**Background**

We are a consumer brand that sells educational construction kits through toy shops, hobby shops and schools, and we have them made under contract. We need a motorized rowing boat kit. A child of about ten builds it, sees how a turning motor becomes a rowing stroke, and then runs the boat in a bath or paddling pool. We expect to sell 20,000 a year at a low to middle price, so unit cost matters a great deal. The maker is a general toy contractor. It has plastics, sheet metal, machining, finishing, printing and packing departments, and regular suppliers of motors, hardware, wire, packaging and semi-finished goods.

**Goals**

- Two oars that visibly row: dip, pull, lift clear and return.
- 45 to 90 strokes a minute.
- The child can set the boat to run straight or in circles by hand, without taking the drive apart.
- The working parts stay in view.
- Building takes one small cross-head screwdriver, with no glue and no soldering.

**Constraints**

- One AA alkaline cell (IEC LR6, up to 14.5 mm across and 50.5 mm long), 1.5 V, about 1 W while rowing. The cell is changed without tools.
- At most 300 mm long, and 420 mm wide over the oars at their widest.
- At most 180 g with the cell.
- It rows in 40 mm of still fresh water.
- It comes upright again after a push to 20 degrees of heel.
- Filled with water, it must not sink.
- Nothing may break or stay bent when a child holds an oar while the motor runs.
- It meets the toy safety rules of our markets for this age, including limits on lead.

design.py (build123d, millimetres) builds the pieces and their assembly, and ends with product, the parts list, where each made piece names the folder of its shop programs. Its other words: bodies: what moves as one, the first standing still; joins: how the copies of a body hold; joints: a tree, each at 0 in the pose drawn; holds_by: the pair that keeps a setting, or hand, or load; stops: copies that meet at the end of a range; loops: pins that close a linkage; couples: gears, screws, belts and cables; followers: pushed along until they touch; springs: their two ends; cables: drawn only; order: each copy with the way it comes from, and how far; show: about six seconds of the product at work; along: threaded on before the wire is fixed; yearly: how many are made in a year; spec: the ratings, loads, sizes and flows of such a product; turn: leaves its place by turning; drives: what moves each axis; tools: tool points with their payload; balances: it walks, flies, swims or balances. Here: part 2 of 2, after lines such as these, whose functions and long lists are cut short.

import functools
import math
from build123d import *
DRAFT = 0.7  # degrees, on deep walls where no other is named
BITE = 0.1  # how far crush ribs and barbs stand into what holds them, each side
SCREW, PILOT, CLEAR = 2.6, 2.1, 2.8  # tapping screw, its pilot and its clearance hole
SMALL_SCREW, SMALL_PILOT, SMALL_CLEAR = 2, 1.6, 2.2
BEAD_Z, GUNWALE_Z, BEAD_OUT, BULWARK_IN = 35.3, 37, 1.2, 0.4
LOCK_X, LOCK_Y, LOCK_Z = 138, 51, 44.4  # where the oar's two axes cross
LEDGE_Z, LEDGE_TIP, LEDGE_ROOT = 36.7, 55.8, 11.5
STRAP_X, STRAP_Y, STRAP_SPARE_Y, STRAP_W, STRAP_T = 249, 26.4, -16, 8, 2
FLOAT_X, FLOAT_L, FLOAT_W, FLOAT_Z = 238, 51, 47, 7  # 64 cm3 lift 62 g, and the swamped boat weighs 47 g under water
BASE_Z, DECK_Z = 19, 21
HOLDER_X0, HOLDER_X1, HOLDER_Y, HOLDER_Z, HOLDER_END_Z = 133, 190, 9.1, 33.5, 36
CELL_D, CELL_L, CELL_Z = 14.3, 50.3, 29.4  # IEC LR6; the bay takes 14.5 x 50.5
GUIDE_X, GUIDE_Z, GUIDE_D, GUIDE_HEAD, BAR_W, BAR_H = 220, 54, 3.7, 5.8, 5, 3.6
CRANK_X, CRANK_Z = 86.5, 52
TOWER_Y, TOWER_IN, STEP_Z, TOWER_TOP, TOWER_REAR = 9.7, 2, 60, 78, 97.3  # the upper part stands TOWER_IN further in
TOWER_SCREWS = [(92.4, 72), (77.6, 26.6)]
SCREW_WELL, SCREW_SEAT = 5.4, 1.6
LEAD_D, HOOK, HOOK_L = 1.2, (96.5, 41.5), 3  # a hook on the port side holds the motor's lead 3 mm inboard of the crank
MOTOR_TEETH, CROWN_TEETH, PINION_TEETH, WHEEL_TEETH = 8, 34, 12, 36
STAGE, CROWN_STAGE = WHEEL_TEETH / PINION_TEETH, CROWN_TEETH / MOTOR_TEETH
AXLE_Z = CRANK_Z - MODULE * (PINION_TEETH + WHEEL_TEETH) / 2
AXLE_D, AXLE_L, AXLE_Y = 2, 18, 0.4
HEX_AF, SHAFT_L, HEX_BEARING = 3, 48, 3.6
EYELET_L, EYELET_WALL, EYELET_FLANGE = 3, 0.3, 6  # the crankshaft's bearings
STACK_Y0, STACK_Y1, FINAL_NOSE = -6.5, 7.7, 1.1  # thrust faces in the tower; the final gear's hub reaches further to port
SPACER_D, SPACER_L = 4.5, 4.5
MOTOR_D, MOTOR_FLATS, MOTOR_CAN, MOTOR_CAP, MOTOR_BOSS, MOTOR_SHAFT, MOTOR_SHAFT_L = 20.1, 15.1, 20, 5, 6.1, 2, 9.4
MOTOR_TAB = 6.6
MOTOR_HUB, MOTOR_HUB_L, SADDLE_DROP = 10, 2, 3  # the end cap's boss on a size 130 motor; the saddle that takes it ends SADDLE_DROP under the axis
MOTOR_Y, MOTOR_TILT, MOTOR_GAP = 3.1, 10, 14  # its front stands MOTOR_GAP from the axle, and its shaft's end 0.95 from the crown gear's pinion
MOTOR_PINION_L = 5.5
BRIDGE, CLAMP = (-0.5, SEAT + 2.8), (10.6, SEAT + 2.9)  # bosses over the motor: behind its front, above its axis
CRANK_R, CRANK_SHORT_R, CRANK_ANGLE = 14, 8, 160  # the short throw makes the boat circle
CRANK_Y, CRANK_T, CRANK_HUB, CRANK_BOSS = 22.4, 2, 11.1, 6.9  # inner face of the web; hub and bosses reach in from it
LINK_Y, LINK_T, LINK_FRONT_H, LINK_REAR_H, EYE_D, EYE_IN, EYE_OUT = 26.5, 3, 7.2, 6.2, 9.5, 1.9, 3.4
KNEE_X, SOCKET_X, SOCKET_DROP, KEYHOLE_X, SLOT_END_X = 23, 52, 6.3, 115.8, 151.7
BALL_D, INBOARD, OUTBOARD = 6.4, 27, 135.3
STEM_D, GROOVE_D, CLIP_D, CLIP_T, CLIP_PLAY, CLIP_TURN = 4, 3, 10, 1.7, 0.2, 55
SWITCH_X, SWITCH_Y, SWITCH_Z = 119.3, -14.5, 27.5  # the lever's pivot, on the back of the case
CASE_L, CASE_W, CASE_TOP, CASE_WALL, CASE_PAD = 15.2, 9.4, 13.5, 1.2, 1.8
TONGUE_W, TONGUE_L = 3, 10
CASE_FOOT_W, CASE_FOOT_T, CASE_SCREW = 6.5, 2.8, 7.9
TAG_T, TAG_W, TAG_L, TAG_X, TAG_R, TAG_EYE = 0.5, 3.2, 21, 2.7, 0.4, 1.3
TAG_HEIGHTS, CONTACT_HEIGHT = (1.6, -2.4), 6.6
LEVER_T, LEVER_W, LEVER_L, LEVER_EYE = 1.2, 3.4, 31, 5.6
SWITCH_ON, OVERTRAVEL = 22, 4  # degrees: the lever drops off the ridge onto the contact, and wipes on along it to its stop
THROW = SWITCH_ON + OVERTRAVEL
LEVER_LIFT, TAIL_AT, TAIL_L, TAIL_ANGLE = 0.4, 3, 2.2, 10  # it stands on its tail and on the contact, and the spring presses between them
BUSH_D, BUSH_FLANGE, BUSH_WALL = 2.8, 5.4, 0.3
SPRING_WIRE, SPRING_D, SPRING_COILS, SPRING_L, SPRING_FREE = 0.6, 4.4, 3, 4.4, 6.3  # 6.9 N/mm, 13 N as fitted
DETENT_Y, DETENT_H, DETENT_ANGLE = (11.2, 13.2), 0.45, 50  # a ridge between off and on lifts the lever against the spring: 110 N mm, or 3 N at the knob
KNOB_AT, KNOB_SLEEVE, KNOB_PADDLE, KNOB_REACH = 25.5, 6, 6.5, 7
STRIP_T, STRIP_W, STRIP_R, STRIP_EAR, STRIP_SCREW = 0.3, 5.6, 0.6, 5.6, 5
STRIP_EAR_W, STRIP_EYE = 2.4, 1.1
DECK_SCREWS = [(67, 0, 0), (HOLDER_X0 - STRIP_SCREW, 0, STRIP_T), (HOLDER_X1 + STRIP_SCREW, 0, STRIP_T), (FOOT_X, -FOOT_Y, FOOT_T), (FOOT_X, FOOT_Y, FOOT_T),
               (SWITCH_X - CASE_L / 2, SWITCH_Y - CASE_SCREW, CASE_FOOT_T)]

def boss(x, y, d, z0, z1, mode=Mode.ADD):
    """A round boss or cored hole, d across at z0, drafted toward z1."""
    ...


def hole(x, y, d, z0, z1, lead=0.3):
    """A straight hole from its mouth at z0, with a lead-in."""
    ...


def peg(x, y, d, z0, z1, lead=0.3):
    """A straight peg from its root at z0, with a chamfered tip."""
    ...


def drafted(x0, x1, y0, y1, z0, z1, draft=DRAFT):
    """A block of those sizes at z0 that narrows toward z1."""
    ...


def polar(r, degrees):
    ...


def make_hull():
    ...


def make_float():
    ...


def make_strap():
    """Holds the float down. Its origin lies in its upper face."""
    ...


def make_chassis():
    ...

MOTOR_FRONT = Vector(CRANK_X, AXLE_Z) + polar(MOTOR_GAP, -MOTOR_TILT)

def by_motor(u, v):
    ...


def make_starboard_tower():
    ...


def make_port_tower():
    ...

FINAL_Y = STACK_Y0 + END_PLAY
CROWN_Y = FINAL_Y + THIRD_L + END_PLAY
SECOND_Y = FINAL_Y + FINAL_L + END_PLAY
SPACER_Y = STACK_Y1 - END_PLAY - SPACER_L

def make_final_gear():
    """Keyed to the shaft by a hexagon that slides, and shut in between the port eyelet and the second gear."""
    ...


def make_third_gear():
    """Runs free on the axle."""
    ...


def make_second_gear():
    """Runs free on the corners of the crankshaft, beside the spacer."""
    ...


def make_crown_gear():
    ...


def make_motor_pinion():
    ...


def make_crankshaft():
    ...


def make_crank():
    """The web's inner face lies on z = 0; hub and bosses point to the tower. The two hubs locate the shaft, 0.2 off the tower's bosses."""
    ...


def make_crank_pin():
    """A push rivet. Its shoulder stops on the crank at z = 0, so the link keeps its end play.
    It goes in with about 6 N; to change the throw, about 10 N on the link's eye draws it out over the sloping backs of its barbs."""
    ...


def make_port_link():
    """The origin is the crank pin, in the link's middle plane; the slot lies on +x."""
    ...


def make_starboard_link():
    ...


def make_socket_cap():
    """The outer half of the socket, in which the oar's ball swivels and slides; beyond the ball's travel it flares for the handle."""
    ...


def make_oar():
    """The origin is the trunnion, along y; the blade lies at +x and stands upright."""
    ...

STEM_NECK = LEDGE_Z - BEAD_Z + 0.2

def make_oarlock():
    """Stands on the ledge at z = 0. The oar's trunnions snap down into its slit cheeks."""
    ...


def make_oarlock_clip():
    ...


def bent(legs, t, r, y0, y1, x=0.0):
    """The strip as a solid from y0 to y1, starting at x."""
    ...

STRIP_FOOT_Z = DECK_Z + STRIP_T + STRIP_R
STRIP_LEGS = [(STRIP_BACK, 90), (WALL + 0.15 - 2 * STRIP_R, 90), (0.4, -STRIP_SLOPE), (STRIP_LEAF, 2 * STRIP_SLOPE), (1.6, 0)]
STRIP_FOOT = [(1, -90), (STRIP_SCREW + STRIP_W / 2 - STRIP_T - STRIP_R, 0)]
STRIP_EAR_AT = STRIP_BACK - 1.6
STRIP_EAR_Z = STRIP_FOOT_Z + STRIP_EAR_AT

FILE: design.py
def make_cell_contact():
    """A hairpin over the holder's end wall, screwed down by its foot; its inner leg is the spring, and the lead goes to an ear."""
    with BuildPart() as contact:
        add(bent(STRIP_LEGS, STRIP_T, STRIP_R, -STRIP_W / 2, STRIP_W / 2))
        add(Rot(0, 0, 180) * bent(STRIP_FOOT, STRIP_T, STRIP_R, -STRIP_W / 2, STRIP_W / 2, -1))
        with BuildSketch():
            with Locations((STRIP_EAR_AT, 0)):
                SlotCenterToCenter(2 * STRIP_EAR, STRIP_EAR_W, rotation=90)
            with Locations((STRIP_EAR_AT, STRIP_EAR), (STRIP_EAR_AT, -STRIP_EAR)):
                Circle(STRIP_EYE / 2, mode=Mode.SUBTRACT)
        extrude(amount=STRIP_T)
        with Locations(Location((0, 0, STRIP_T - STRIP_SCREW), (0, 90, 0))):
            Cylinder(CLEAR / 2, 4, mode=Mode.SUBTRACT)
    return contact.part


TAG_STRAIGHT = TAG_L - TAG_R - TAG_T
TAG_BASE = TAG_X - TAG_T / 2 - TAG_R  # half the flat part between the legs
CONTACT_FOOT, CONTACT_BARB_AT, BARB_L = 1.3, 2.1, 1.2
TERMINAL_LOW = -5.9
LEVER_Z = TAG_T + LEVER_LIFT
BUSH_L = LEVER_LIFT + LEVER_T + SPRING_L


def tag_eye(x, y):
    with Locations(Location((x, y, TAG_L - TAG_W / 2), (0, 90, 0))):
        Cylinder(TAG_EYE / 2, 2, mode=Mode.SUBTRACT)


def barbs(width, at, way):
    """A saw tooth on each edge of a strip that is pushed in along way * x; its steep flank stands at x = at."""
    return [[(at, side * (width / 2 - 0.3)), (at, side * (width / 2 + BITE)), (at + way * BARB_L, side * width / 2), (at + way * BARB_L, side * (width / 2 - 0.3))] for side in (-1, 1)]


def make_pivot_terminal():
    """A U under the lever, with the pivot at the origin; its legs run through the case and end in eyes."""
    legs = [(TAG_BASE, 90), (TAG_STRAIGHT, 0)]
    low, high = TERMINAL_LOW, max(TAG_HEIGHTS) + TAG_W / 2
    with BuildPart() as terminal:
        with Locations((0, (low + high) / 2, TAG_T / 2)):
            Box(2 * TAG_BASE, high - low, TAG_T)
        for turn, y in zip((0, 180), TAG_HEIGHTS):
            add(Pos(0, y, 0) * Rot(0, 0, turn) * bent(legs, TAG_T, TAG_R, -TAG_W / 2, TAG_W / 2))
            tag_eye(polar(TAG_X, turn).X, y)
        hole(0, 0, SMALL_CLEAR, 0, TAG_T, 0)
    return terminal.part


def make_switch_contact():
    """An L whose barbed leg is pushed through the case; the lever slides over its bend and rests on its foot."""
    with BuildPart() as contact:
        add(bent([(CONTACT_FOOT, 90), (TAG_STRAIGHT, 0)], TAG_T, TAG_R, -TAG_W / 2, TAG_W / 2, -CONTACT_FOOT - TAG_R - TAG_T / 2))
        for barb in barbs(TAG_W, CONTACT_BARB_AT, 1):
            add(Solid.extrude(Face(Wire.make_polygon([(-TAG_T / 2, y, z) for z, y in barb])), (TAG_T, 0, 0)))
        tag_eye(0, 0)
    return contact.part


def switch_room(grow=0.0):
    wall = CASE_WALL - grow
    return drafted(wall - CASE_W / 2, CASE_W / 2 - wall, DECK_Z - SWITCH_Z + wall, CASE_TOP - wall, -CASE_L, grow - CASE_PAD - 0.8, 0.55)


def detent_ridge():
    """It stands between the lever's two places, with a flank along its edge in each; while the lever is on top, the contact is open.
    The flanks run on below the lever, so that one which sits low still meets a slope."""
    on, rings = math.radians(SWITCH_ON), []
    for z, rise in ((-CASE_PAD, -LEVER_LIFT), (LEVER_Z - LEVER_LIFT, -LEVER_LIFT), (LEVER_Z + DETENT_H, DETENT_H)):
        edge = LEVER_W / 2 + 0.02 + rise / math.tan(math.radians(DETENT_ANGLE))
        rings.append(Wire.make_polygon([*[(edge, y, z) for y in DETENT_Y], *[(y * math.tan(on) - edge / math.cos(on), y, z) for y in DETENT_Y[::-1]]]))
    return Solid.make_loft(rings, ruled=True)


def make_switch_case():
    """The origin is the lever's pivot: x to starboard, y up, z aft. It is open toward the bow."""
    half, floor = CASE_W / 2, DECK_Z - SWITCH_Z
    with BuildPart() as case:
        add(drafted(-half, half, floor, CASE_TOP, -CASE_L, -CASE_PAD, 0.55))
        add(drafted(0.4 - half, half - 0.2, floor + 0.2, CASE_TOP - 1, -CASE_PAD, 0))
        add(drafted(-half - CASE_FOOT_W, 1 - half, floor, floor + CASE_FOOT_T + 0.07, -CASE_L, 0, 0.55))
        with Locations(Location((-CASE_SCREW, floor, -CASE_L / 2), (90, 0, 0))):
            Cylinder(CLEAR / 2, 8, mode=Mode.SUBTRACT)
        add(switch_room(), mode=Mode.SUBTRACT)
        add(drafted(-TONGUE_W / 2, TONGUE_W / 2, BASE_Z - SWITCH_Z + 0.1, floor + 1, -CASE_L, TONGUE_L - CASE_L, 0.55))
        boss(0, 0, 3.7, -CASE_PAD - 0.8, -5.6)
        hole(0, 0, SMALL_PILOT, 0, -6, 0.2)
        for x, y, grip, foot in ((-TAG_X, TAG_HEIGHTS[0], 0.1, 1), (TAG_X, TAG_HEIGHTS[1], 0.1, -1), (TAG_X, CONTACT_HEIGHT, 0, 1)):
            with Locations((x, y, -1.5)):
                Box(TAG_T + grip, TAG_W + grip, 3, mode=Mode.SUBTRACT)
            with Locations((x + foot * TAG_T / 2, y, 0)):  # room for the bend
                Box(0.6, TAG_W + 0.1, 0.6, mode=Mode.SUBTRACT)
        with Locations(Location((-half, 8.3, -10.6), (0, 90, 0))):  # shallow round recess in the side
            Cylinder(1.8, 0.4, mode=Mode.SUBTRACT)
        with Locations((half - 0.8, CONTACT_HEIGHT, LEVER_LIFT / 2)):  # seat of the contact's foot
            Box(1.1, TAG_W, LEVER_LIFT)
        add(drafted(-3, 0.1, 6.8, 10, 0, LEVER_Z, 25))  # the lever rests on this land when it is off
        add(detent_ridge())
        with BuildSketch():  # stops: upright is off, and the end of the throw is on
            edge, shoulder = -LEVER_W / 2 - 0.02, floor + CASE_FOOT_T - 0.2
            Polygon((0.5 - half, 8.5), (edge, 8.5), (edge, CASE_TOP - 1.2), (0.5 - half, CASE_TOP - 1.2), align=None)
            upper, lower = (tuple(Vector(edge, y).rotate(Axis.Z, -THROW))[:2] for y in (-3.3, -6.8))
            Polygon(upper, (0.5 - half, upper[1]), (0.5 - half, shoulder), (-7.5, shoulder), (-7.5, floor + 0.3), (lower[0], floor + 0.3), lower, align=None)
        extrude(amount=LEVER_Z + LEVER_T)
    return case.part


LEVER_BORE = BUSH_D + 0.1
LEVER_TAIL = [(TAIL_AT, -TAIL_ANGLE), (TAIL_L, 0)]
LEVER_BARBS = [*barbs(LEVER_W, -KNOB_AT - 1.5, -1), *barbs(LEVER_W, -KNOB_AT - 3.5, -1)]


def make_switch_lever():
    """The pivot is the origin; the tail, at +x, is bent down to the terminal, and barbs at the other end hold the knob."""
    with BuildPart() as lever:
        with BuildSketch() as arm:
            Rectangle(LEVER_L, LEVER_W, align=(Align.MAX, Align.CENTER))
            chamfer(arm.vertices().group_by(Axis.X)[0], 0.5)
            Circle(LEVER_EYE / 2)
        extrude(amount=LEVER_T)
        for barb in LEVER_BARBS:
            add(Solid.extrude(Face(Wire.make_polygon(barb)), (0, 0, LEVER_T)))
        add(bent(LEVER_TAIL, LEVER_T, LEVER_T, -LEVER_W / 2, LEVER_W / 2))
        hole(0, 0, LEVER_BORE, 0, LEVER_T, 0)
    return lever.part


def make_switch_knob():
    """A paddle that stands out to starboard of its sleeve, which is pushed on the lever along z."""
    with BuildPart() as knob:
        with BuildSketch():
            RectangleRounded(6, 3.4, 0.8)
        extrude(amount=KNOB_SLEEVE, taper=DRAFT)
        with BuildSketch(Plane.XZ) as paddle:
            top = KNOB_SLEEVE + KNOB_PADDLE
            Polygon((-2.8, KNOB_SLEEVE - 2), (2.8, KNOB_SLEEVE - 2), (3.8, KNOB_SLEEVE - 0.5), (KNOB_REACH, KNOB_SLEEVE - 0.5), (KNOB_REACH, top), (-2.8, top), align=None)
            fillet(paddle.vertices().group_by(Axis.Y)[-1], 1.2)
        add(extrude(paddle.sketch, 2, both=True, mode=Mode.PRIVATE).intersect(drafted(-6, KNOB_REACH + 1, -1.2, 1.2, 0, 20)).solids())
        Box(LEVER_W, LEVER_T, LEVER_L - KNOB_AT, align=(Align.CENTER, Align.CENTER, Align.MIN), mode=Mode.SUBTRACT)
    return knob.part


def make_switch_spring():
    """Lies on the pivot bush and presses the lever on the terminal, on the contact and behind the ridge."""
    with BuildPart() as spring:
        Cylinder(SPRING_D / 2, SPRING_L, align=(Align.CENTER, Align.CENTER, Align.MIN))
        Cylinder(SPRING_D / 2 - SPRING_WIRE, 2 * SPRING_L, mode=Mode.SUBTRACT)
    return spring.part


# ---------------------------------------------------------------- bought parts

def motor_section(d, z):
    with BuildSketch(Plane.XY.offset(z)) as outline:
        Circle(d / 2)
        Rectangle(d + 1, MOTOR_FLATS + d - MOTOR_D, mode=Mode.INTERSECT)
    return outline.sketch


def make_motor():
    with BuildPart() as can:
        extrude(motor_section(MOTOR_D, 0), -MOTOR_CAN)
        fillet(can.faces().sort_by(Axis.Z)[-1].edges(), 0.9)
        Cylinder(MOTOR_BOSS / 2, 1.6, align=(Align.CENTER, Align.CENTER, Align.MIN))
        Cylinder(MOTOR_SHAFT / 2 + 0.02, 5.2, mode=Mode.SUBTRACT)
    return can.part


def make_motor_end_cap():
    top = Align.CENTER, Align.CENTER, Align.MAX
    with BuildPart() as cap:
        extrude(motor_section(MOTOR_D - 0.4, -MOTOR_CAN), -MOTOR_CAP)
        with Locations((0, 0, -MOTOR_CAN - MOTOR_CAP)):
            Cylinder(MOTOR_HUB / 2, MOTOR_HUB_L, align=top)
            with Locations((-MOTOR_TAB, 0), (MOTOR_TAB, 0)):
                Box(0.4, 2, 3, align=top)
    return cap.part


def make_motor_shaft():
    with BuildPart() as shaft:
        peg(0, 0, MOTOR_SHAFT, -2.5, MOTOR_SHAFT_L, 0.2)
    return shaft.part


def make_cell():
    with BuildPart() as cell:
        Cylinder(CELL_D / 2, CELL_L - 1.2, align=(Align.CENTER, Align.CENTER, Align.MIN))
        chamfer(cell.edges().filter_by(GeomType.CIRCLE), 0.45)
        Cylinder(2.55, CELL_L, align=(Align.CENTER, Align.CENTER, Align.MIN))
    return cell.part


def tapping_screw(d, length):
    r, head = d / 2, 0.95 * d
    with BuildPart() as screw:
        with BuildSketch(Plane.XZ):
            with BuildLine():
                Polyline((0, 0.83 * d), (0, -length), (0.1 * d, -length), (r, 0.8 * d - length), (r, 0), (head, 0), (head, 0.38 * d))
                TangentArc((0, 0.83 * d), (head, 0.38 * d), tangent=(1, 0))
            make_face()
        revolve(axis=Axis.Z)
        with Locations((0, 0, 0.83 * d)):
            Box(d, 0.2 * d, d, mode=Mode.SUBTRACT)
            Box(0.2 * d, d, d, mode=Mode.SUBTRACT)
    return screw.part


def make_deck_screw():
    return tapping_screw(SCREW, 10)


def make_tower_screw():
    return tapping_screw(SCREW, 8)


def make_small_screw():
    return tapping_screw(SMALL_SCREW, 8)


def make_pivot_screw():
    return tapping_screw(SMALL_SCREW, 12)


def make_pivot_bush():
    """Its end stands on the terminal at z = 0, so the screw is tight and the lever still turns."""
    with BuildPart() as bush:
        Cylinder(BUSH_D / 2, BUSH_L, align=(Align.CENTER, Align.CENTER, Align.MIN))
        with Locations((0, 0, BUSH_L + BUSH_WALL / 2)):
            Cylinder(BUSH_FLANGE / 2, BUSH_WALL)
        hole(0, 0, SMALL_CLEAR, 0, BUSH_L + BUSH_WALL, 0)
    return bush.part


def make_eyelet():
    """Its flange is the thrust face, on z = 0."""
    with BuildPart() as eyelet:
        Cylinder(EYELET_FLANGE / 2, EYELET_WALL, align=(Align.CENTER, Align.CENTER, Align.MIN))
        peg(0, 0, HEX_BEARING + 2 * EYELET_WALL, 0, EYELET_L, 0.1)
        hole(0, 0, HEX_BEARING, 0, EYELET_L, 0.2)
    return eyelet.part


def make_spacer():
    with BuildPart() as spacer:
        Cylinder(SPACER_D / 2, SPACER_L, align=(Align.CENTER, Align.CENTER, Align.MAX))
        hole(0, 0, HEX_BEARING, 0, -SPACER_L, 0.2)
    return spacer.part


def make_axle():
    with BuildPart() as axle:
        Cylinder(AXLE_D / 2, AXLE_L, align=(Align.CENTER, Align.CENTER, Align.MIN))
        chamfer(axle.edges().filter_by(GeomType.CIRCLE), 0.2)
    return axle.part


SLEEVE_D, SLEEVE_BORE, SLEEVE_L = 4, 3, 9


def make_sleeve():
    """Vinyl tube over the joint of lead and terminal."""
    with BuildPart() as sleeve:
        Cylinder(SLEEVE_D / 2, SLEEVE_L, align=(Align.CENTER, Align.CENTER, Align.MIN))
        Cylinder(SLEEVE_BORE / 2, 2 * SLEEVE_L, mode=Mode.SUBTRACT)
    return sleeve.part


# ---------------------------------------------------------------- the pose

def side_plane(x, y, z, turn=0.0):
    """A place for a piece that is drawn as seen from port."""
    return Pos(x, y, z) * Rot(90, 0, 0) * Rot(0, 0, turn)


FLIP = Rot(180, 0, 0)
PIN_X, PIN_Z = tuple(Vector(CRANK_X, CRANK_Z) + polar(CRANK_R, CRANK_ANGLE))[:2]
LINK_ANGLE = math.degrees(math.atan2(GUIDE_Z - PIN_Z, GUIDE_X - PIN_X))
BALL_X, BALL_Z = tuple(Vector(PIN_X, PIN_Z) + Vector(SOCKET_X, -SOCKET_DROP).rotate(Axis.Z, LINK_ANGLE))[:2]
DIP = math.degrees(math.asin((BALL_Z - LOCK_Z) / INBOARD))
SWEEP = math.degrees(math.asin((LOCK_X - BALL_X) / (INBOARD * math.cos(math.radians(DIP)))))
BALL_Y = LOCK_Y - INBOARD * math.cos(math.radians(DIP)) * math.cos(math.radians(SWEEP))
HALF_TOOTH = 180 / PINION_TEETH
PINION_TURN = 180 / MOTOR_TEETH - (HALF_TOOTH + MOTOR_TILT) * CROWN_STAGE
MOTOR_AT = Pos(MOTOR_FRONT.X, MOTOR_Y, MOTOR_FRONT.Y) * Rot(0, MOTOR_TILT, 0) * Plane((0, 0, 0), x_dir=(0, -1, 0), z_dir=(-1, 0, 0)).location
SWITCH_AT = Plane((SWITCH_X, SWITCH_Y, SWITCH_Z), x_dir=(0, 1, 0), z_dir=(1, 0, 0)).location
CELL_X = (HOLDER_X0 + HOLDER_X1 + CELL_L) / 2  # its minus end, aft


def lock_at(side):
    return Pos(LOCK_X, side * LOCK_Y, LEDGE_Z) * Rot(0, 0, side * (90 - SWEEP))


def oar_at(side):
    return lock_at(side) * Pos(0, 0, LOCK_Z - LEDGE_Z) * Rot(0, DIP, 0)


def contact_at(end, way):
    return Plane((end - way * STRIP_T, 0, STRIP_FOOT_Z), x_dir=(0, 0, 1), z_dir=(way, 0, 0)).location


if __name__ == "__main__":
    crank, crank_pin, cap, oar, oarlock, clip = make_crank(), make_crank_pin(), make_socket_cap(), make_oar(), make_oarlock(), make_oarlock_clip()
    eyelet, contact, sleeve, deck_screw, tower_screw = make_eyelet(), make_cell_contact(), make_sleeve(), make_deck_screw(), make_tower_screw()
    clamp_x, clamp_z = by_motor(*CLAMP)
    assembly = Compound(children=[
        make_hull(),  # Hull-1
        Pos(FLOAT_X, 0, FLOAT_Z) * make_float(),  # Float-1
        Pos(STRAP_X, 0, GUNWALE_Z) * make_strap(),  # Strap-1
        make_chassis(),  # Chassis-1
        side_plane(0, 0, 0) * make_port_tower(),  # Port tower-1
        side_plane(0, 0, 0) * make_starboard_tower(),  # Starboard tower-1
        MOTOR_AT * make_motor(),  # Motor-1
        MOTOR_AT * make_motor_end_cap(),  # Motor end cap-1
        MOTOR_AT * make_motor_shaft(),  # Motor shaft-1
        MOTOR_AT * Pos(0, 0, MOTOR_SHAFT_L - MOTOR_PINION_L - 0.4) * Rot(0, 0, PINION_TURN) * make_motor_pinion(),  # Motor pinion-1
        side_plane(CRANK_X, STACK_Y0 - FINAL_NOSE, CRANK_Z) * eyelet,  # Eyelet-1
        side_plane(CRANK_X, STACK_Y1, CRANK_Z) * FLIP * eyelet,  # Eyelet-2
        side_plane(CRANK_X, AXLE_Y + AXLE_L / 2, AXLE_Z) * make_axle(),  # Axle-1
        side_plane(CRANK_X, CROWN_Y, AXLE_Z, HALF_TOOTH) * make_crown_gear(),  # Crown gear-1
        side_plane(CRANK_X, SECOND_Y, CRANK_Z) * make_second_gear(),  # Second gear-1
        side_plane(CRANK_X, SPACER_Y, CRANK_Z) * make_spacer(),  # Spacer-1
        side_plane(CRANK_X, FINAL_Y, AXLE_Z, HALF_TOOTH) * make_third_gear(),  # Third gear-1
        side_plane(CRANK_X, FINAL_Y, CRANK_Z, CRANK_ANGLE) * make_final_gear(),  # Final gear-1
        side_plane(CRANK_X, 0, CRANK_Z, CRANK_ANGLE) * make_crankshaft(),  # Crankshaft-1
        side_plane(CRANK_X, -CRANK_Y, CRANK_Z, CRANK_ANGLE) * crank,  # Crank-1
        side_plane(CRANK_X, CRANK_Y, CRANK_Z, CRANK_ANGLE) * FLIP * crank,  # Crank-2
        side_plane(PIN_X, -CRANK_Y - CRANK_T, PIN_Z) * crank_pin,  # Crank pin-1
        side_plane(PIN_X, CRANK_Y + CRANK_T, PIN_Z) * FLIP * crank_pin,  # Crank pin-2
        side_plane(PIN_X, -LINK_Y, PIN_Z, LINK_ANGLE) * make_port_link(),  # Port link-1
        side_plane(PIN_X, LINK_Y, PIN_Z, LINK_ANGLE) * make_starboard_link(),  # Starboard link-1
        side_plane(BALL_X, -LINK_Y - LINK_T / 2, BALL_Z, LINK_ANGLE) * cap,  # Socket cap-1
        side_plane(BALL_X, LINK_Y + LINK_T / 2, BALL_Z, LINK_ANGLE) * FLIP * cap,  # Socket cap-2
        *[lock_at(side) * oarlock for side in (-1, 1)],  # Oarlock
        *[lock_at(side) * Pos(0, 0, -STEM_NECK - CLIP_T - CLIP_PLAY / 2) * Rot(0, 0, side * CLIP_TURN) * clip for side in (-1, 1)],  # Oarlock clip
        *[oar_at(side) * oar for side in (-1, 1)],  # Oar
        contact_at(HOLDER_X0, 1) * contact,  # Cell contact-1
        contact_at(HOLDER_X1, -1) * contact,  # Cell contact-2
        Pos(CELL_X, 0, CELL_Z) * Rot(0, -90, 0) * make_cell(),  # Cell-1
        SWITCH_AT * make_switch_case(),  # Switch case-1
        SWITCH_AT * Pos(0, 0, TAG_T) * Rot(0, 180, 0) * make_pivot_terminal(),  # Pivot terminal-1
        SWITCH_AT * Pos(TAG_X, CONTACT_HEIGHT, LEVER_Z) * Rot(0, 180, 0) * make_switch_contact(),  # Switch contact-1
        SWITCH_AT * Pos(0, 0, LEVER_Z) * Rot(0, 0, -90) * make_switch_lever(),  # Switch lever-1
        SWITCH_AT * Pos(0, KNOB_AT, LEVER_Z + LEVER_T / 2) * Rot(-90, 0, 0) * make_switch_knob(),  # Switch knob-1
        SWITCH_AT * Pos(0, 0, LEVER_Z + LEVER_T) * make_switch_spring(),  # Switch spring-1
        SWITCH_AT * Pos(0, 0, TAG_T) * make_pivot_bush(),  # Pivot bush-1
        SWITCH_AT * Pos(0, 0, TAG_T + BUSH_L + BUSH_WALL) * make_pivot_screw(),  # Pivot screw-1
        *[SWITCH_AT * Pos(TAG_X, y, -CASE_L - SLEEVE_L - 0.1) * sleeve for y in (CONTACT_HEIGHT, TAG_HEIGHTS[1])],  # Sleeve
        *[Pos(x, y, DECK_Z + seat) * deck_screw for x, y, seat in DECK_SCREWS],  # Deck screw
        *[side_plane(x, SCREW_SEAT, z) * FLIP * tower_screw for x, z in TOWER_SCREWS],  # Tower screw
        side_plane(clamp_x, -TOWER_Y, clamp_z) * make_small_screw(),  # Small screw-1
    ])

# ---------------------------------------------------------------- the product

GREY, YELLOW, WHITE = "#b3a9ab plastic", "#f5a212 plastic", "#f3f2f7 plastic"
MOTOR = "FA-130 brushed DC motor, 1.5 V, 0.66 A at 0.59 mN m and 7000 rpm"


def made(material, finish, *names, **more):
    return {name: {"folder": name.lower().replace(" ", "_"), "material": material, "finish": finish, **more} for name in names}


def hinge(name, on, moves, at, axis, **more):
    return {"name": name, "type": "hinge", "on": on, "moves": moves, "at": list(at), "axis": list(axis), **more}


def lead(*points):
    ways = [Vector(points[min(k + 1, len(points) - 1)]) - Vector(points[max(k - 1, 0)]) for k in range(len(points))]
    return {"d": LEAD_D, "finish": "#c8202c plastic", "through": [["hull", list(at), list(way.normalized())] for at, way in zip(points, ways)]}


def into_sleeve(height):
    """The way of a lead through its sleeve to the terminal's eye."""
    return [(x, SWITCH_Y + TAG_X, SWITCH_Z + height) for x in (SWITCH_X - CASE_L - SLEEVE_L - 0.5, SWITCH_X - CASE_L - SLEEVE_L + 2, SWITCH_X + TAG_T - TAG_L + 0.3)]


def on_pivot(aft):
    return [SWITCH_X + aft, SWITCH_Y, SWITCH_Z]


def through_hook():
    x, z = HOOK
    return [(x + end * (HOOK_L / 2 + 0.5), -TOWER_Y - LEAD_D / 2 - 0.05, z) for end in (-1, 1)]


def motor_tab(way):
    return tuple((MOTOR_AT * Pos(way * MOTOR_TAB, 0, -MOTOR_CAN - MOTOR_CAP - 2.2)).position)


def put(copies, way, travel):
    return {"put": copies if isinstance(copies, list) else [copies], "from": list(way), "travel": travel}


def lift_axis(side):
    return polar(1, side * (90 - SWEEP) - 90)


def one_side(name, side, k):
    """Crank, link, oarlock and oar of one side. The link's keyhole goes over the guide's head first."""
    out = [0, side, 0]
    to_keyhole = math.dist((PIN_X, PIN_Z), (GUIDE_X, GUIDE_Z)) - KEYHOLE_X
    return [
        put(f"Crank-{k}", out, 16),
        {"group": f"{name} link", "steps": [{"put": [f"{name.title()} link-1"]}, put(f"Socket cap-{k}", out, 6)]},
        {"put": [f"@{name} link"], "path": [list(LINK_WAY * to_keyhole), [0, side * 14, 0]]},
        put(f"Crank pin-{k}", out, 14),
        put(f"Oarlock-{k}", UP, 8),
        {**put(f"Oarlock clip-{k}", out, 10), "turn": {"at": [LOCK_X, side * LOCK_Y, BEAD_Z], "axis": [0, 0, side], "angle": 180 + SWEEP - CLIP_TURN}},
        {"put": [f"Oar-{k}"], "turn": {"at": [BALL_X, side * BALL_Y, BALL_Z], "axis": list(lift_axis(side)), "angle": 17}, "path": [[0, side * 7, 0], [0, 0, 20]]},
    ]


SIDES = [("port", -1, 1), ("starboard", 1, 2)]
PORT, STARBOARD, UP, AFT = [0, -1, 0], [0, 1, 0], [0, 0, 1], [1, 0, 0]
MOTOR_AXIS = Vector(-1, 0, 0).rotate(Axis.Y, MOTOR_TILT)
LINK_WAY = Vector(1, 0, 0).rotate(Axis.Y, -LINK_ANGLE)
TORQUE, STALL, RPM = 0.00059, 0.0025, 7000  # the motor's, in N m
RATIO, EFFICIENCY = CROWN_STAGE * STAGE ** 3, 0.6

product = {
    "name": "Motorised rowing boat kit",
    "yearly": 20000,
    "pieces": {
        **made("ABS", WHITE, "Hull"),
        **made("foam", "white foam", "Float"),
        **made("ABS", GREY, "Strap", "Chassis", "Crank", "Port link", "Starboard link", "Socket cap", "Switch case", "Switch knob"),
        **made("ABS", "#e3ecef plastic", "Port tower", "Starboard tower"),  # clear ABS, so that the gears show; drawn in a pale, solid colour
        **made("ABS", YELLOW, "Oar", "Oarlock", "Oarlock clip"),
        **made("acetal (POM)", "#e8e8f4 plastic", "Motor pinion", "Second gear", "Third gear", "Final gear"),
        **made("acetal (POM)", "#5a5052 plastic", "Crown gear"),
        **made("acetal (POM)", "black plastic", "Crank pin"),
        **made("steel C45", "nickel", "Crankshaft"),  # unleaded, as a toy's must be
        **made("stainless steel 304", "steel", "Switch spring"),
        **made("phosphor bronze", "nickel", "Cell contact", flexible=True),
        **made("brass C260", "brass", "Pivot terminal", "Switch contact"),
        **made("nickel silver", "nickel", "Switch lever"),
        "Motor": {"bought": MOTOR, "material": "steel", "finish": "zinc steel", "grams": 15.2},
        "Motor end cap": {"bought": MOTOR, "material": "PA6", "finish": "#23286e plastic", "grams": 1.5},
        "Motor shaft": {"bought": MOTOR, "material": "steel", "finish": "steel", "grams": 0.3},
        "Cell": {"bought": "CELL AA", "finish": "#d9b36a paint", "grams": 23},
        "Eyelet": {"bought": "brass bearing eyelet 3.6 x 4.2 x 3, flange 6", "material": "brass", "finish": "brass", "grams": 0.13},
        "Spacer": {"bought": "brass spacer tube 3.6 x 4.5 x 4.5", "material": "brass", "finish": "brass", "grams": 0.22},
        "Axle": {"bought": f"ISO2338 {AXLE_D}x{AXLE_L}", "material": "stainless steel 303"},
        "Deck screw": {"bought": "TAPPING 2.6x10", "finish": "brass"},
        "Tower screw": {"bought": "TAPPING 2.6x8", "finish": "brass"},
        "Small screw": {"bought": "TAPPING 2x8", "finish": "zinc steel"},
        "Pivot screw": {"bought": "TAPPING 2x12", "finish": "zinc steel"},
        "Pivot bush": {"bought": "brass eyelet 2.2 x 2.8 x 6.3, flange 5.4", "material": "brass", "finish": "brass", "grams": 0.17},
        "Sleeve": {"bought": "soft vinyl tube 4 x 3, 9 long", "material": "TPE", "finish": "black rubber", "grams": 0.06},
    },

    "bodies": {
        "hull": ["Hull-1"],
        "crank": ["Crankshaft-1", "Final gear-1", "Crank-1", "Crank-2", "Crank pin-1", "Crank pin-2"],
        "third gear": ["Third gear-1"],
        "second gear": ["Second gear-1"],
        "crown gear": ["Crown gear-1"],
        "rotor": ["Motor shaft-1", "Motor pinion-1"],
        "switch": ["Switch lever-1", "Switch knob-1"],
        **{f"{name} link": [f"{name.title()} link-1", f"Socket cap-{k}"] for name, side, k in SIDES},
        **{f"{name} oarlock": [f"Oarlock-{k}", f"Oarlock clip-{k}"] for name, side, k in SIDES},
        **{f"{name} oar": [f"Oar-{k}"] for name, side, k in SIDES},
    },
    "joins": [
        ["Float-1", "Hull-1", "rests"],  # on its ribs, between stops, under the strap
        ["Cell-1", "Chassis-1", "snap"],  # in its cradles under the lips, between the two spring contacts
        ["Strap-1", "Hull-1", "press"],
        ["Switch contact-1", "Switch case-1", "press"],
        ["Switch knob-1", "Switch lever-1", "press"],
        ["Sleeve-1", "Switch contact-1", "press"],
        ["Sleeve-2", "Pivot terminal-1", "press"],
        ["Motor pinion-1", "Motor shaft-1", "press"],
        *[[f"Eyelet-{k}", f"{name.title()} tower-1", "press"] for name, side, k in SIDES],
        *[[f"Crank-{k}", "Crankshaft-1", "snap"] for k in (1, 2)],
        *[[f"Crank pin-{k}", f"Crank-{k}", "snap"] for k in (1, 2)],
        *[[f"Socket cap-{k}", f"{name.title()} link-1", "press"] for name, side, k in SIDES],
        *[[f"Oarlock clip-{k}", f"Oarlock-{k}", "snap"] for k in (1, 2)],
        *[[f"Oar-{k}", f"Oarlock-{k}", "snap"] for k in (1, 2)],
    ],
    "joints": [
        hinge("crank", "hull", "crank", (CRANK_X, 0, CRANK_Z), PORT),
        hinge("third gear", "hull", "third gear", (CRANK_X, FINAL_Y, AXLE_Z), PORT),
        hinge("second gear", "hull", "second gear", (CRANK_X, 0, CRANK_Z), PORT),
        hinge("crown gear", "hull", "crown gear", (CRANK_X, 0, AXLE_Z), PORT),
        hinge("rotor", "hull", "rotor", MOTOR_AT.position, MOTOR_AXIS),
        {"name": "switch", "type": "turn-slide", "on": "hull", "moves": "switch", "at": list(SWITCH_AT.position), "axis": [-1, 0, 0],
         "range": {"turn": [0, THROW], "slide": [-DETENT_H, 0]}, "holds_by": ["Switch lever-1", "Switch case-1"]},
        *[hinge(f"{name} crank pin", "crank", f"{name} link", (PIN_X, side * LINK_Y, PIN_Z), PORT) for name, side, k in SIDES],
        *[hinge(f"{name} sweep", "hull", f"{name} oarlock", (LOCK_X, side * LOCK_Y, LEDGE_Z), (0, 0, side)) for name, side, k in SIDES],
        *[hinge(f"{name} lift", f"{name} oarlock", f"{name} oar", (LOCK_X, side * LOCK_Y, LOCK_Z), lift_axis(side)) for name, side, k in SIDES],
    ],
    "stops": [{"joint": "switch.turn", "at": at, "between": ["Switch lever-1", "Switch case-1"]} for at in (0, THROW)],
    "followers": [{"joint": "switch.slide", "between": ["Switch lever-1", "Switch case-1"], "toward": 1}],
    "springs": [{"copy": "Switch spring-1", "from": ["switch", on_pivot(LEVER_Z + LEVER_T)], "to": ["hull", on_pivot(TAG_T + BUSH_L)]}],
    "loops": [
        *[{"between": [f"{name} link", "hull"], "type": "slot", "at": [GUIDE_X, side * LINK_Y, GUIDE_Z], "axis": PORT, "along": list(LINK_WAY)} for name, side, k in SIDES],
        *[{"between": [f"{name} link", f"{name} oar"], "type": "slot", "at": [BALL_X, side * BALL_Y, BALL_Z], "along": [0, 1, 0]} for name, side, k in SIDES],  # a ball that swivels and slides in a bore
    ],
    "couples": [
        {"follows": "third gear", "drive": "crank", "ratio": -STAGE, "between": ["Third gear-1", "Final gear-1"]},
        {"follows": "second gear", "drive": "third gear", "ratio": -STAGE, "between": ["Second gear-1", "Third gear-1"]},
        {"follows": "crown gear", "drive": "second gear", "ratio": -STAGE, "between": ["Crown gear-1", "Second gear-1"]},
        {"follows": "rotor", "drive": "crown gear", "ratio": -CROWN_STAGE, "between": ["Motor pinion-1", "Crown gear-1"]},
    ],
    "drives": [{"joint": "crank", "by": ["Motor-1", "Motor shaft-1"], "rated": round(TORQUE * RATIO * EFFICIENCY, 3), "peak": round(STALL * RATIO * EFFICIENCY, 2), "speed": round(RPM * 6 / RATIO), "brake": False}],
    "tools": [{"on": f"Oar-{k}", "at": list((oar_at(side) * Pos(OUTBOARD, 0, 0)).position), "payload_kg": 0.01} for name, side, k in SIDES],  # a blade pushes with about 0.1 N, estimated
    "balances": True,  # it swims, 16 deep; the blades dip 33 under the water, which is 17 under the keel
    # Supply: one rail, 1.5 V from the AA cell; 0.66 A rowing, 2.1 A stalled; leads of 0.2 mm2 bear 4 A.
    # Cell plus, front contact, first lead, switch contact, lever, pivot terminal, second lead, motor, third lead, rear contact, cell minus.
    # The leads are soldered to the motor's tabs, and twisted through the eyes of the contacts; the sleeves slide over two of those joints.
    # All three lie above or beside the deck: the second under the tower's hook, the third along the holder and across behind the motor.
    # The lever is the only control and the stop: it lies in the plus lead. There is no board, brake, encoder or sensor.
    "cables": [
        lead((HOLDER_X0, -STRIP_EAR, STRIP_EAR_Z), (130, -10.5, 33.4), (125, -17, 31.6), (120, -23.5, 27.5), (114, -28.5, 23), (104, -28.5, 20.5), (96, -24.5, 21.5), (91.5, -20, 26), (90.2, -14.5, 30.5), *into_sleeve(CONTACT_HEIGHT)),
        lead(*into_sleeve(TAG_HEIGHTS[1])[::-1], (90.6, -11.3, 27.8), (89.2, -11.9, 33), (90.8, -11.8, 38.6), *through_hook(), (103, -11.6, 42.1), (112, -16.5, 42.3), (120.5, -19, 42.3), (125.5, -15, 41.5), (128.5, -9, 38), (129.4, -5, 34.4), motor_tab(1)),
        lead((HOLDER_X1, -STRIP_EAR, STRIP_EAR_Z), (189, -9.6, 34.2), (186.6, -12, 31.5), (183, -12.5, 27.5), (176, -14, 21), (162, -15, 18), (146, -15, 17.5), (135, -14.5, 19), (130.4, -11, 23), (129.8, -4, 26), (129.8, 3, 26.8), (130, 8, 28.5), (129.6, 10.5, 31.6), motor_tab(-1)),
    ],
    "order": [
        {"put": ["Hull-1"]},
        put("Float-1", UP, 30),
        put("Strap-1", UP, 12),
        {"group": "chassis", "steps": [{"put": ["Chassis-1"]}, put(["Cell contact-1", "Cell contact-2"], UP, 18)]},
        put("@chassis", UP, 30),
        put(["Deck screw-1", "Deck screw-2", "Deck screw-3"], UP, 14),
        {"group": "motor", "steps": [{"put": ["Motor-1", "Motor end cap-1", "Motor shaft-1"]}, put("Motor pinion-1", MOTOR_AXIS, 8)]},
        {"group": "starboard side", "steps": [{"put": ["Starboard tower-1"]}, put("Eyelet-2", PORT, 15)]},
        {"group": "tower", "steps": [
            {"put": ["Port tower-1"]},
            put(["Eyelet-1", "Axle-1"], STARBOARD, 16),
            put("Crankshaft-1", STARBOARD, 36),
            put("Final gear-1", STARBOARD, 34),
            put("Third gear-1", STARBOARD, 30),
            put("Second gear-1", STARBOARD, 30),
            put("Spacer-1", STARBOARD, 25),
            put("@motor", STARBOARD, 35),
            put("Crown gear-1", STARBOARD, 28),
            put("@starboard side", STARBOARD, 30),
            put(["Tower screw-1", "Tower screw-2"], STARBOARD, 18),
            put("Small screw-1", PORT, 14),
        ]},
        put("@tower", UP, 30),
        put(["Deck screw-4", "Deck screw-5"], UP, 14),
        {"group": "switch", "steps": [
            {"put": ["Switch case-1"]},
            put(["Pivot terminal-1", "Switch contact-1"], AFT, 24),
            put("Switch lever-1", AFT, 6),
            put("Switch spring-1", AFT, 6),
            put("Pivot bush-1", AFT, 8),
            put("Pivot screw-1", AFT, 14),
            put("Switch knob-1", UP, 9),
            put(["Sleeve-1", "Sleeve-2"], (-1, 0, 0), 9),
        ]},
        {"put": ["@switch"], "path": [[0, 0, 2.4], [0, -12, 0], [0, 0, 30]]},
        put("Deck screw-6", UP, 14),
        put("Cell-1", UP, 18),
        *[step for name, side, k in SIDES for step in one_side(name, side, k)],
    ],
    "show": [
        {"move": {"switch.turn": THROW}, "seconds": 0.6},
        {"move": {"crank": 1440}, "seconds": 4.8, "steady": True},
        {"move": {"switch.turn": 0}, "seconds": 0.6},
    ],
    "spec": {"size": [272, 335, 78], "grams": 150, "volts": 1.5, "watts": 1, "loads": [{"joint": "crank", "newton_metres": round(STALL * RATIO * EFFICIENCY, 2)}]},
}
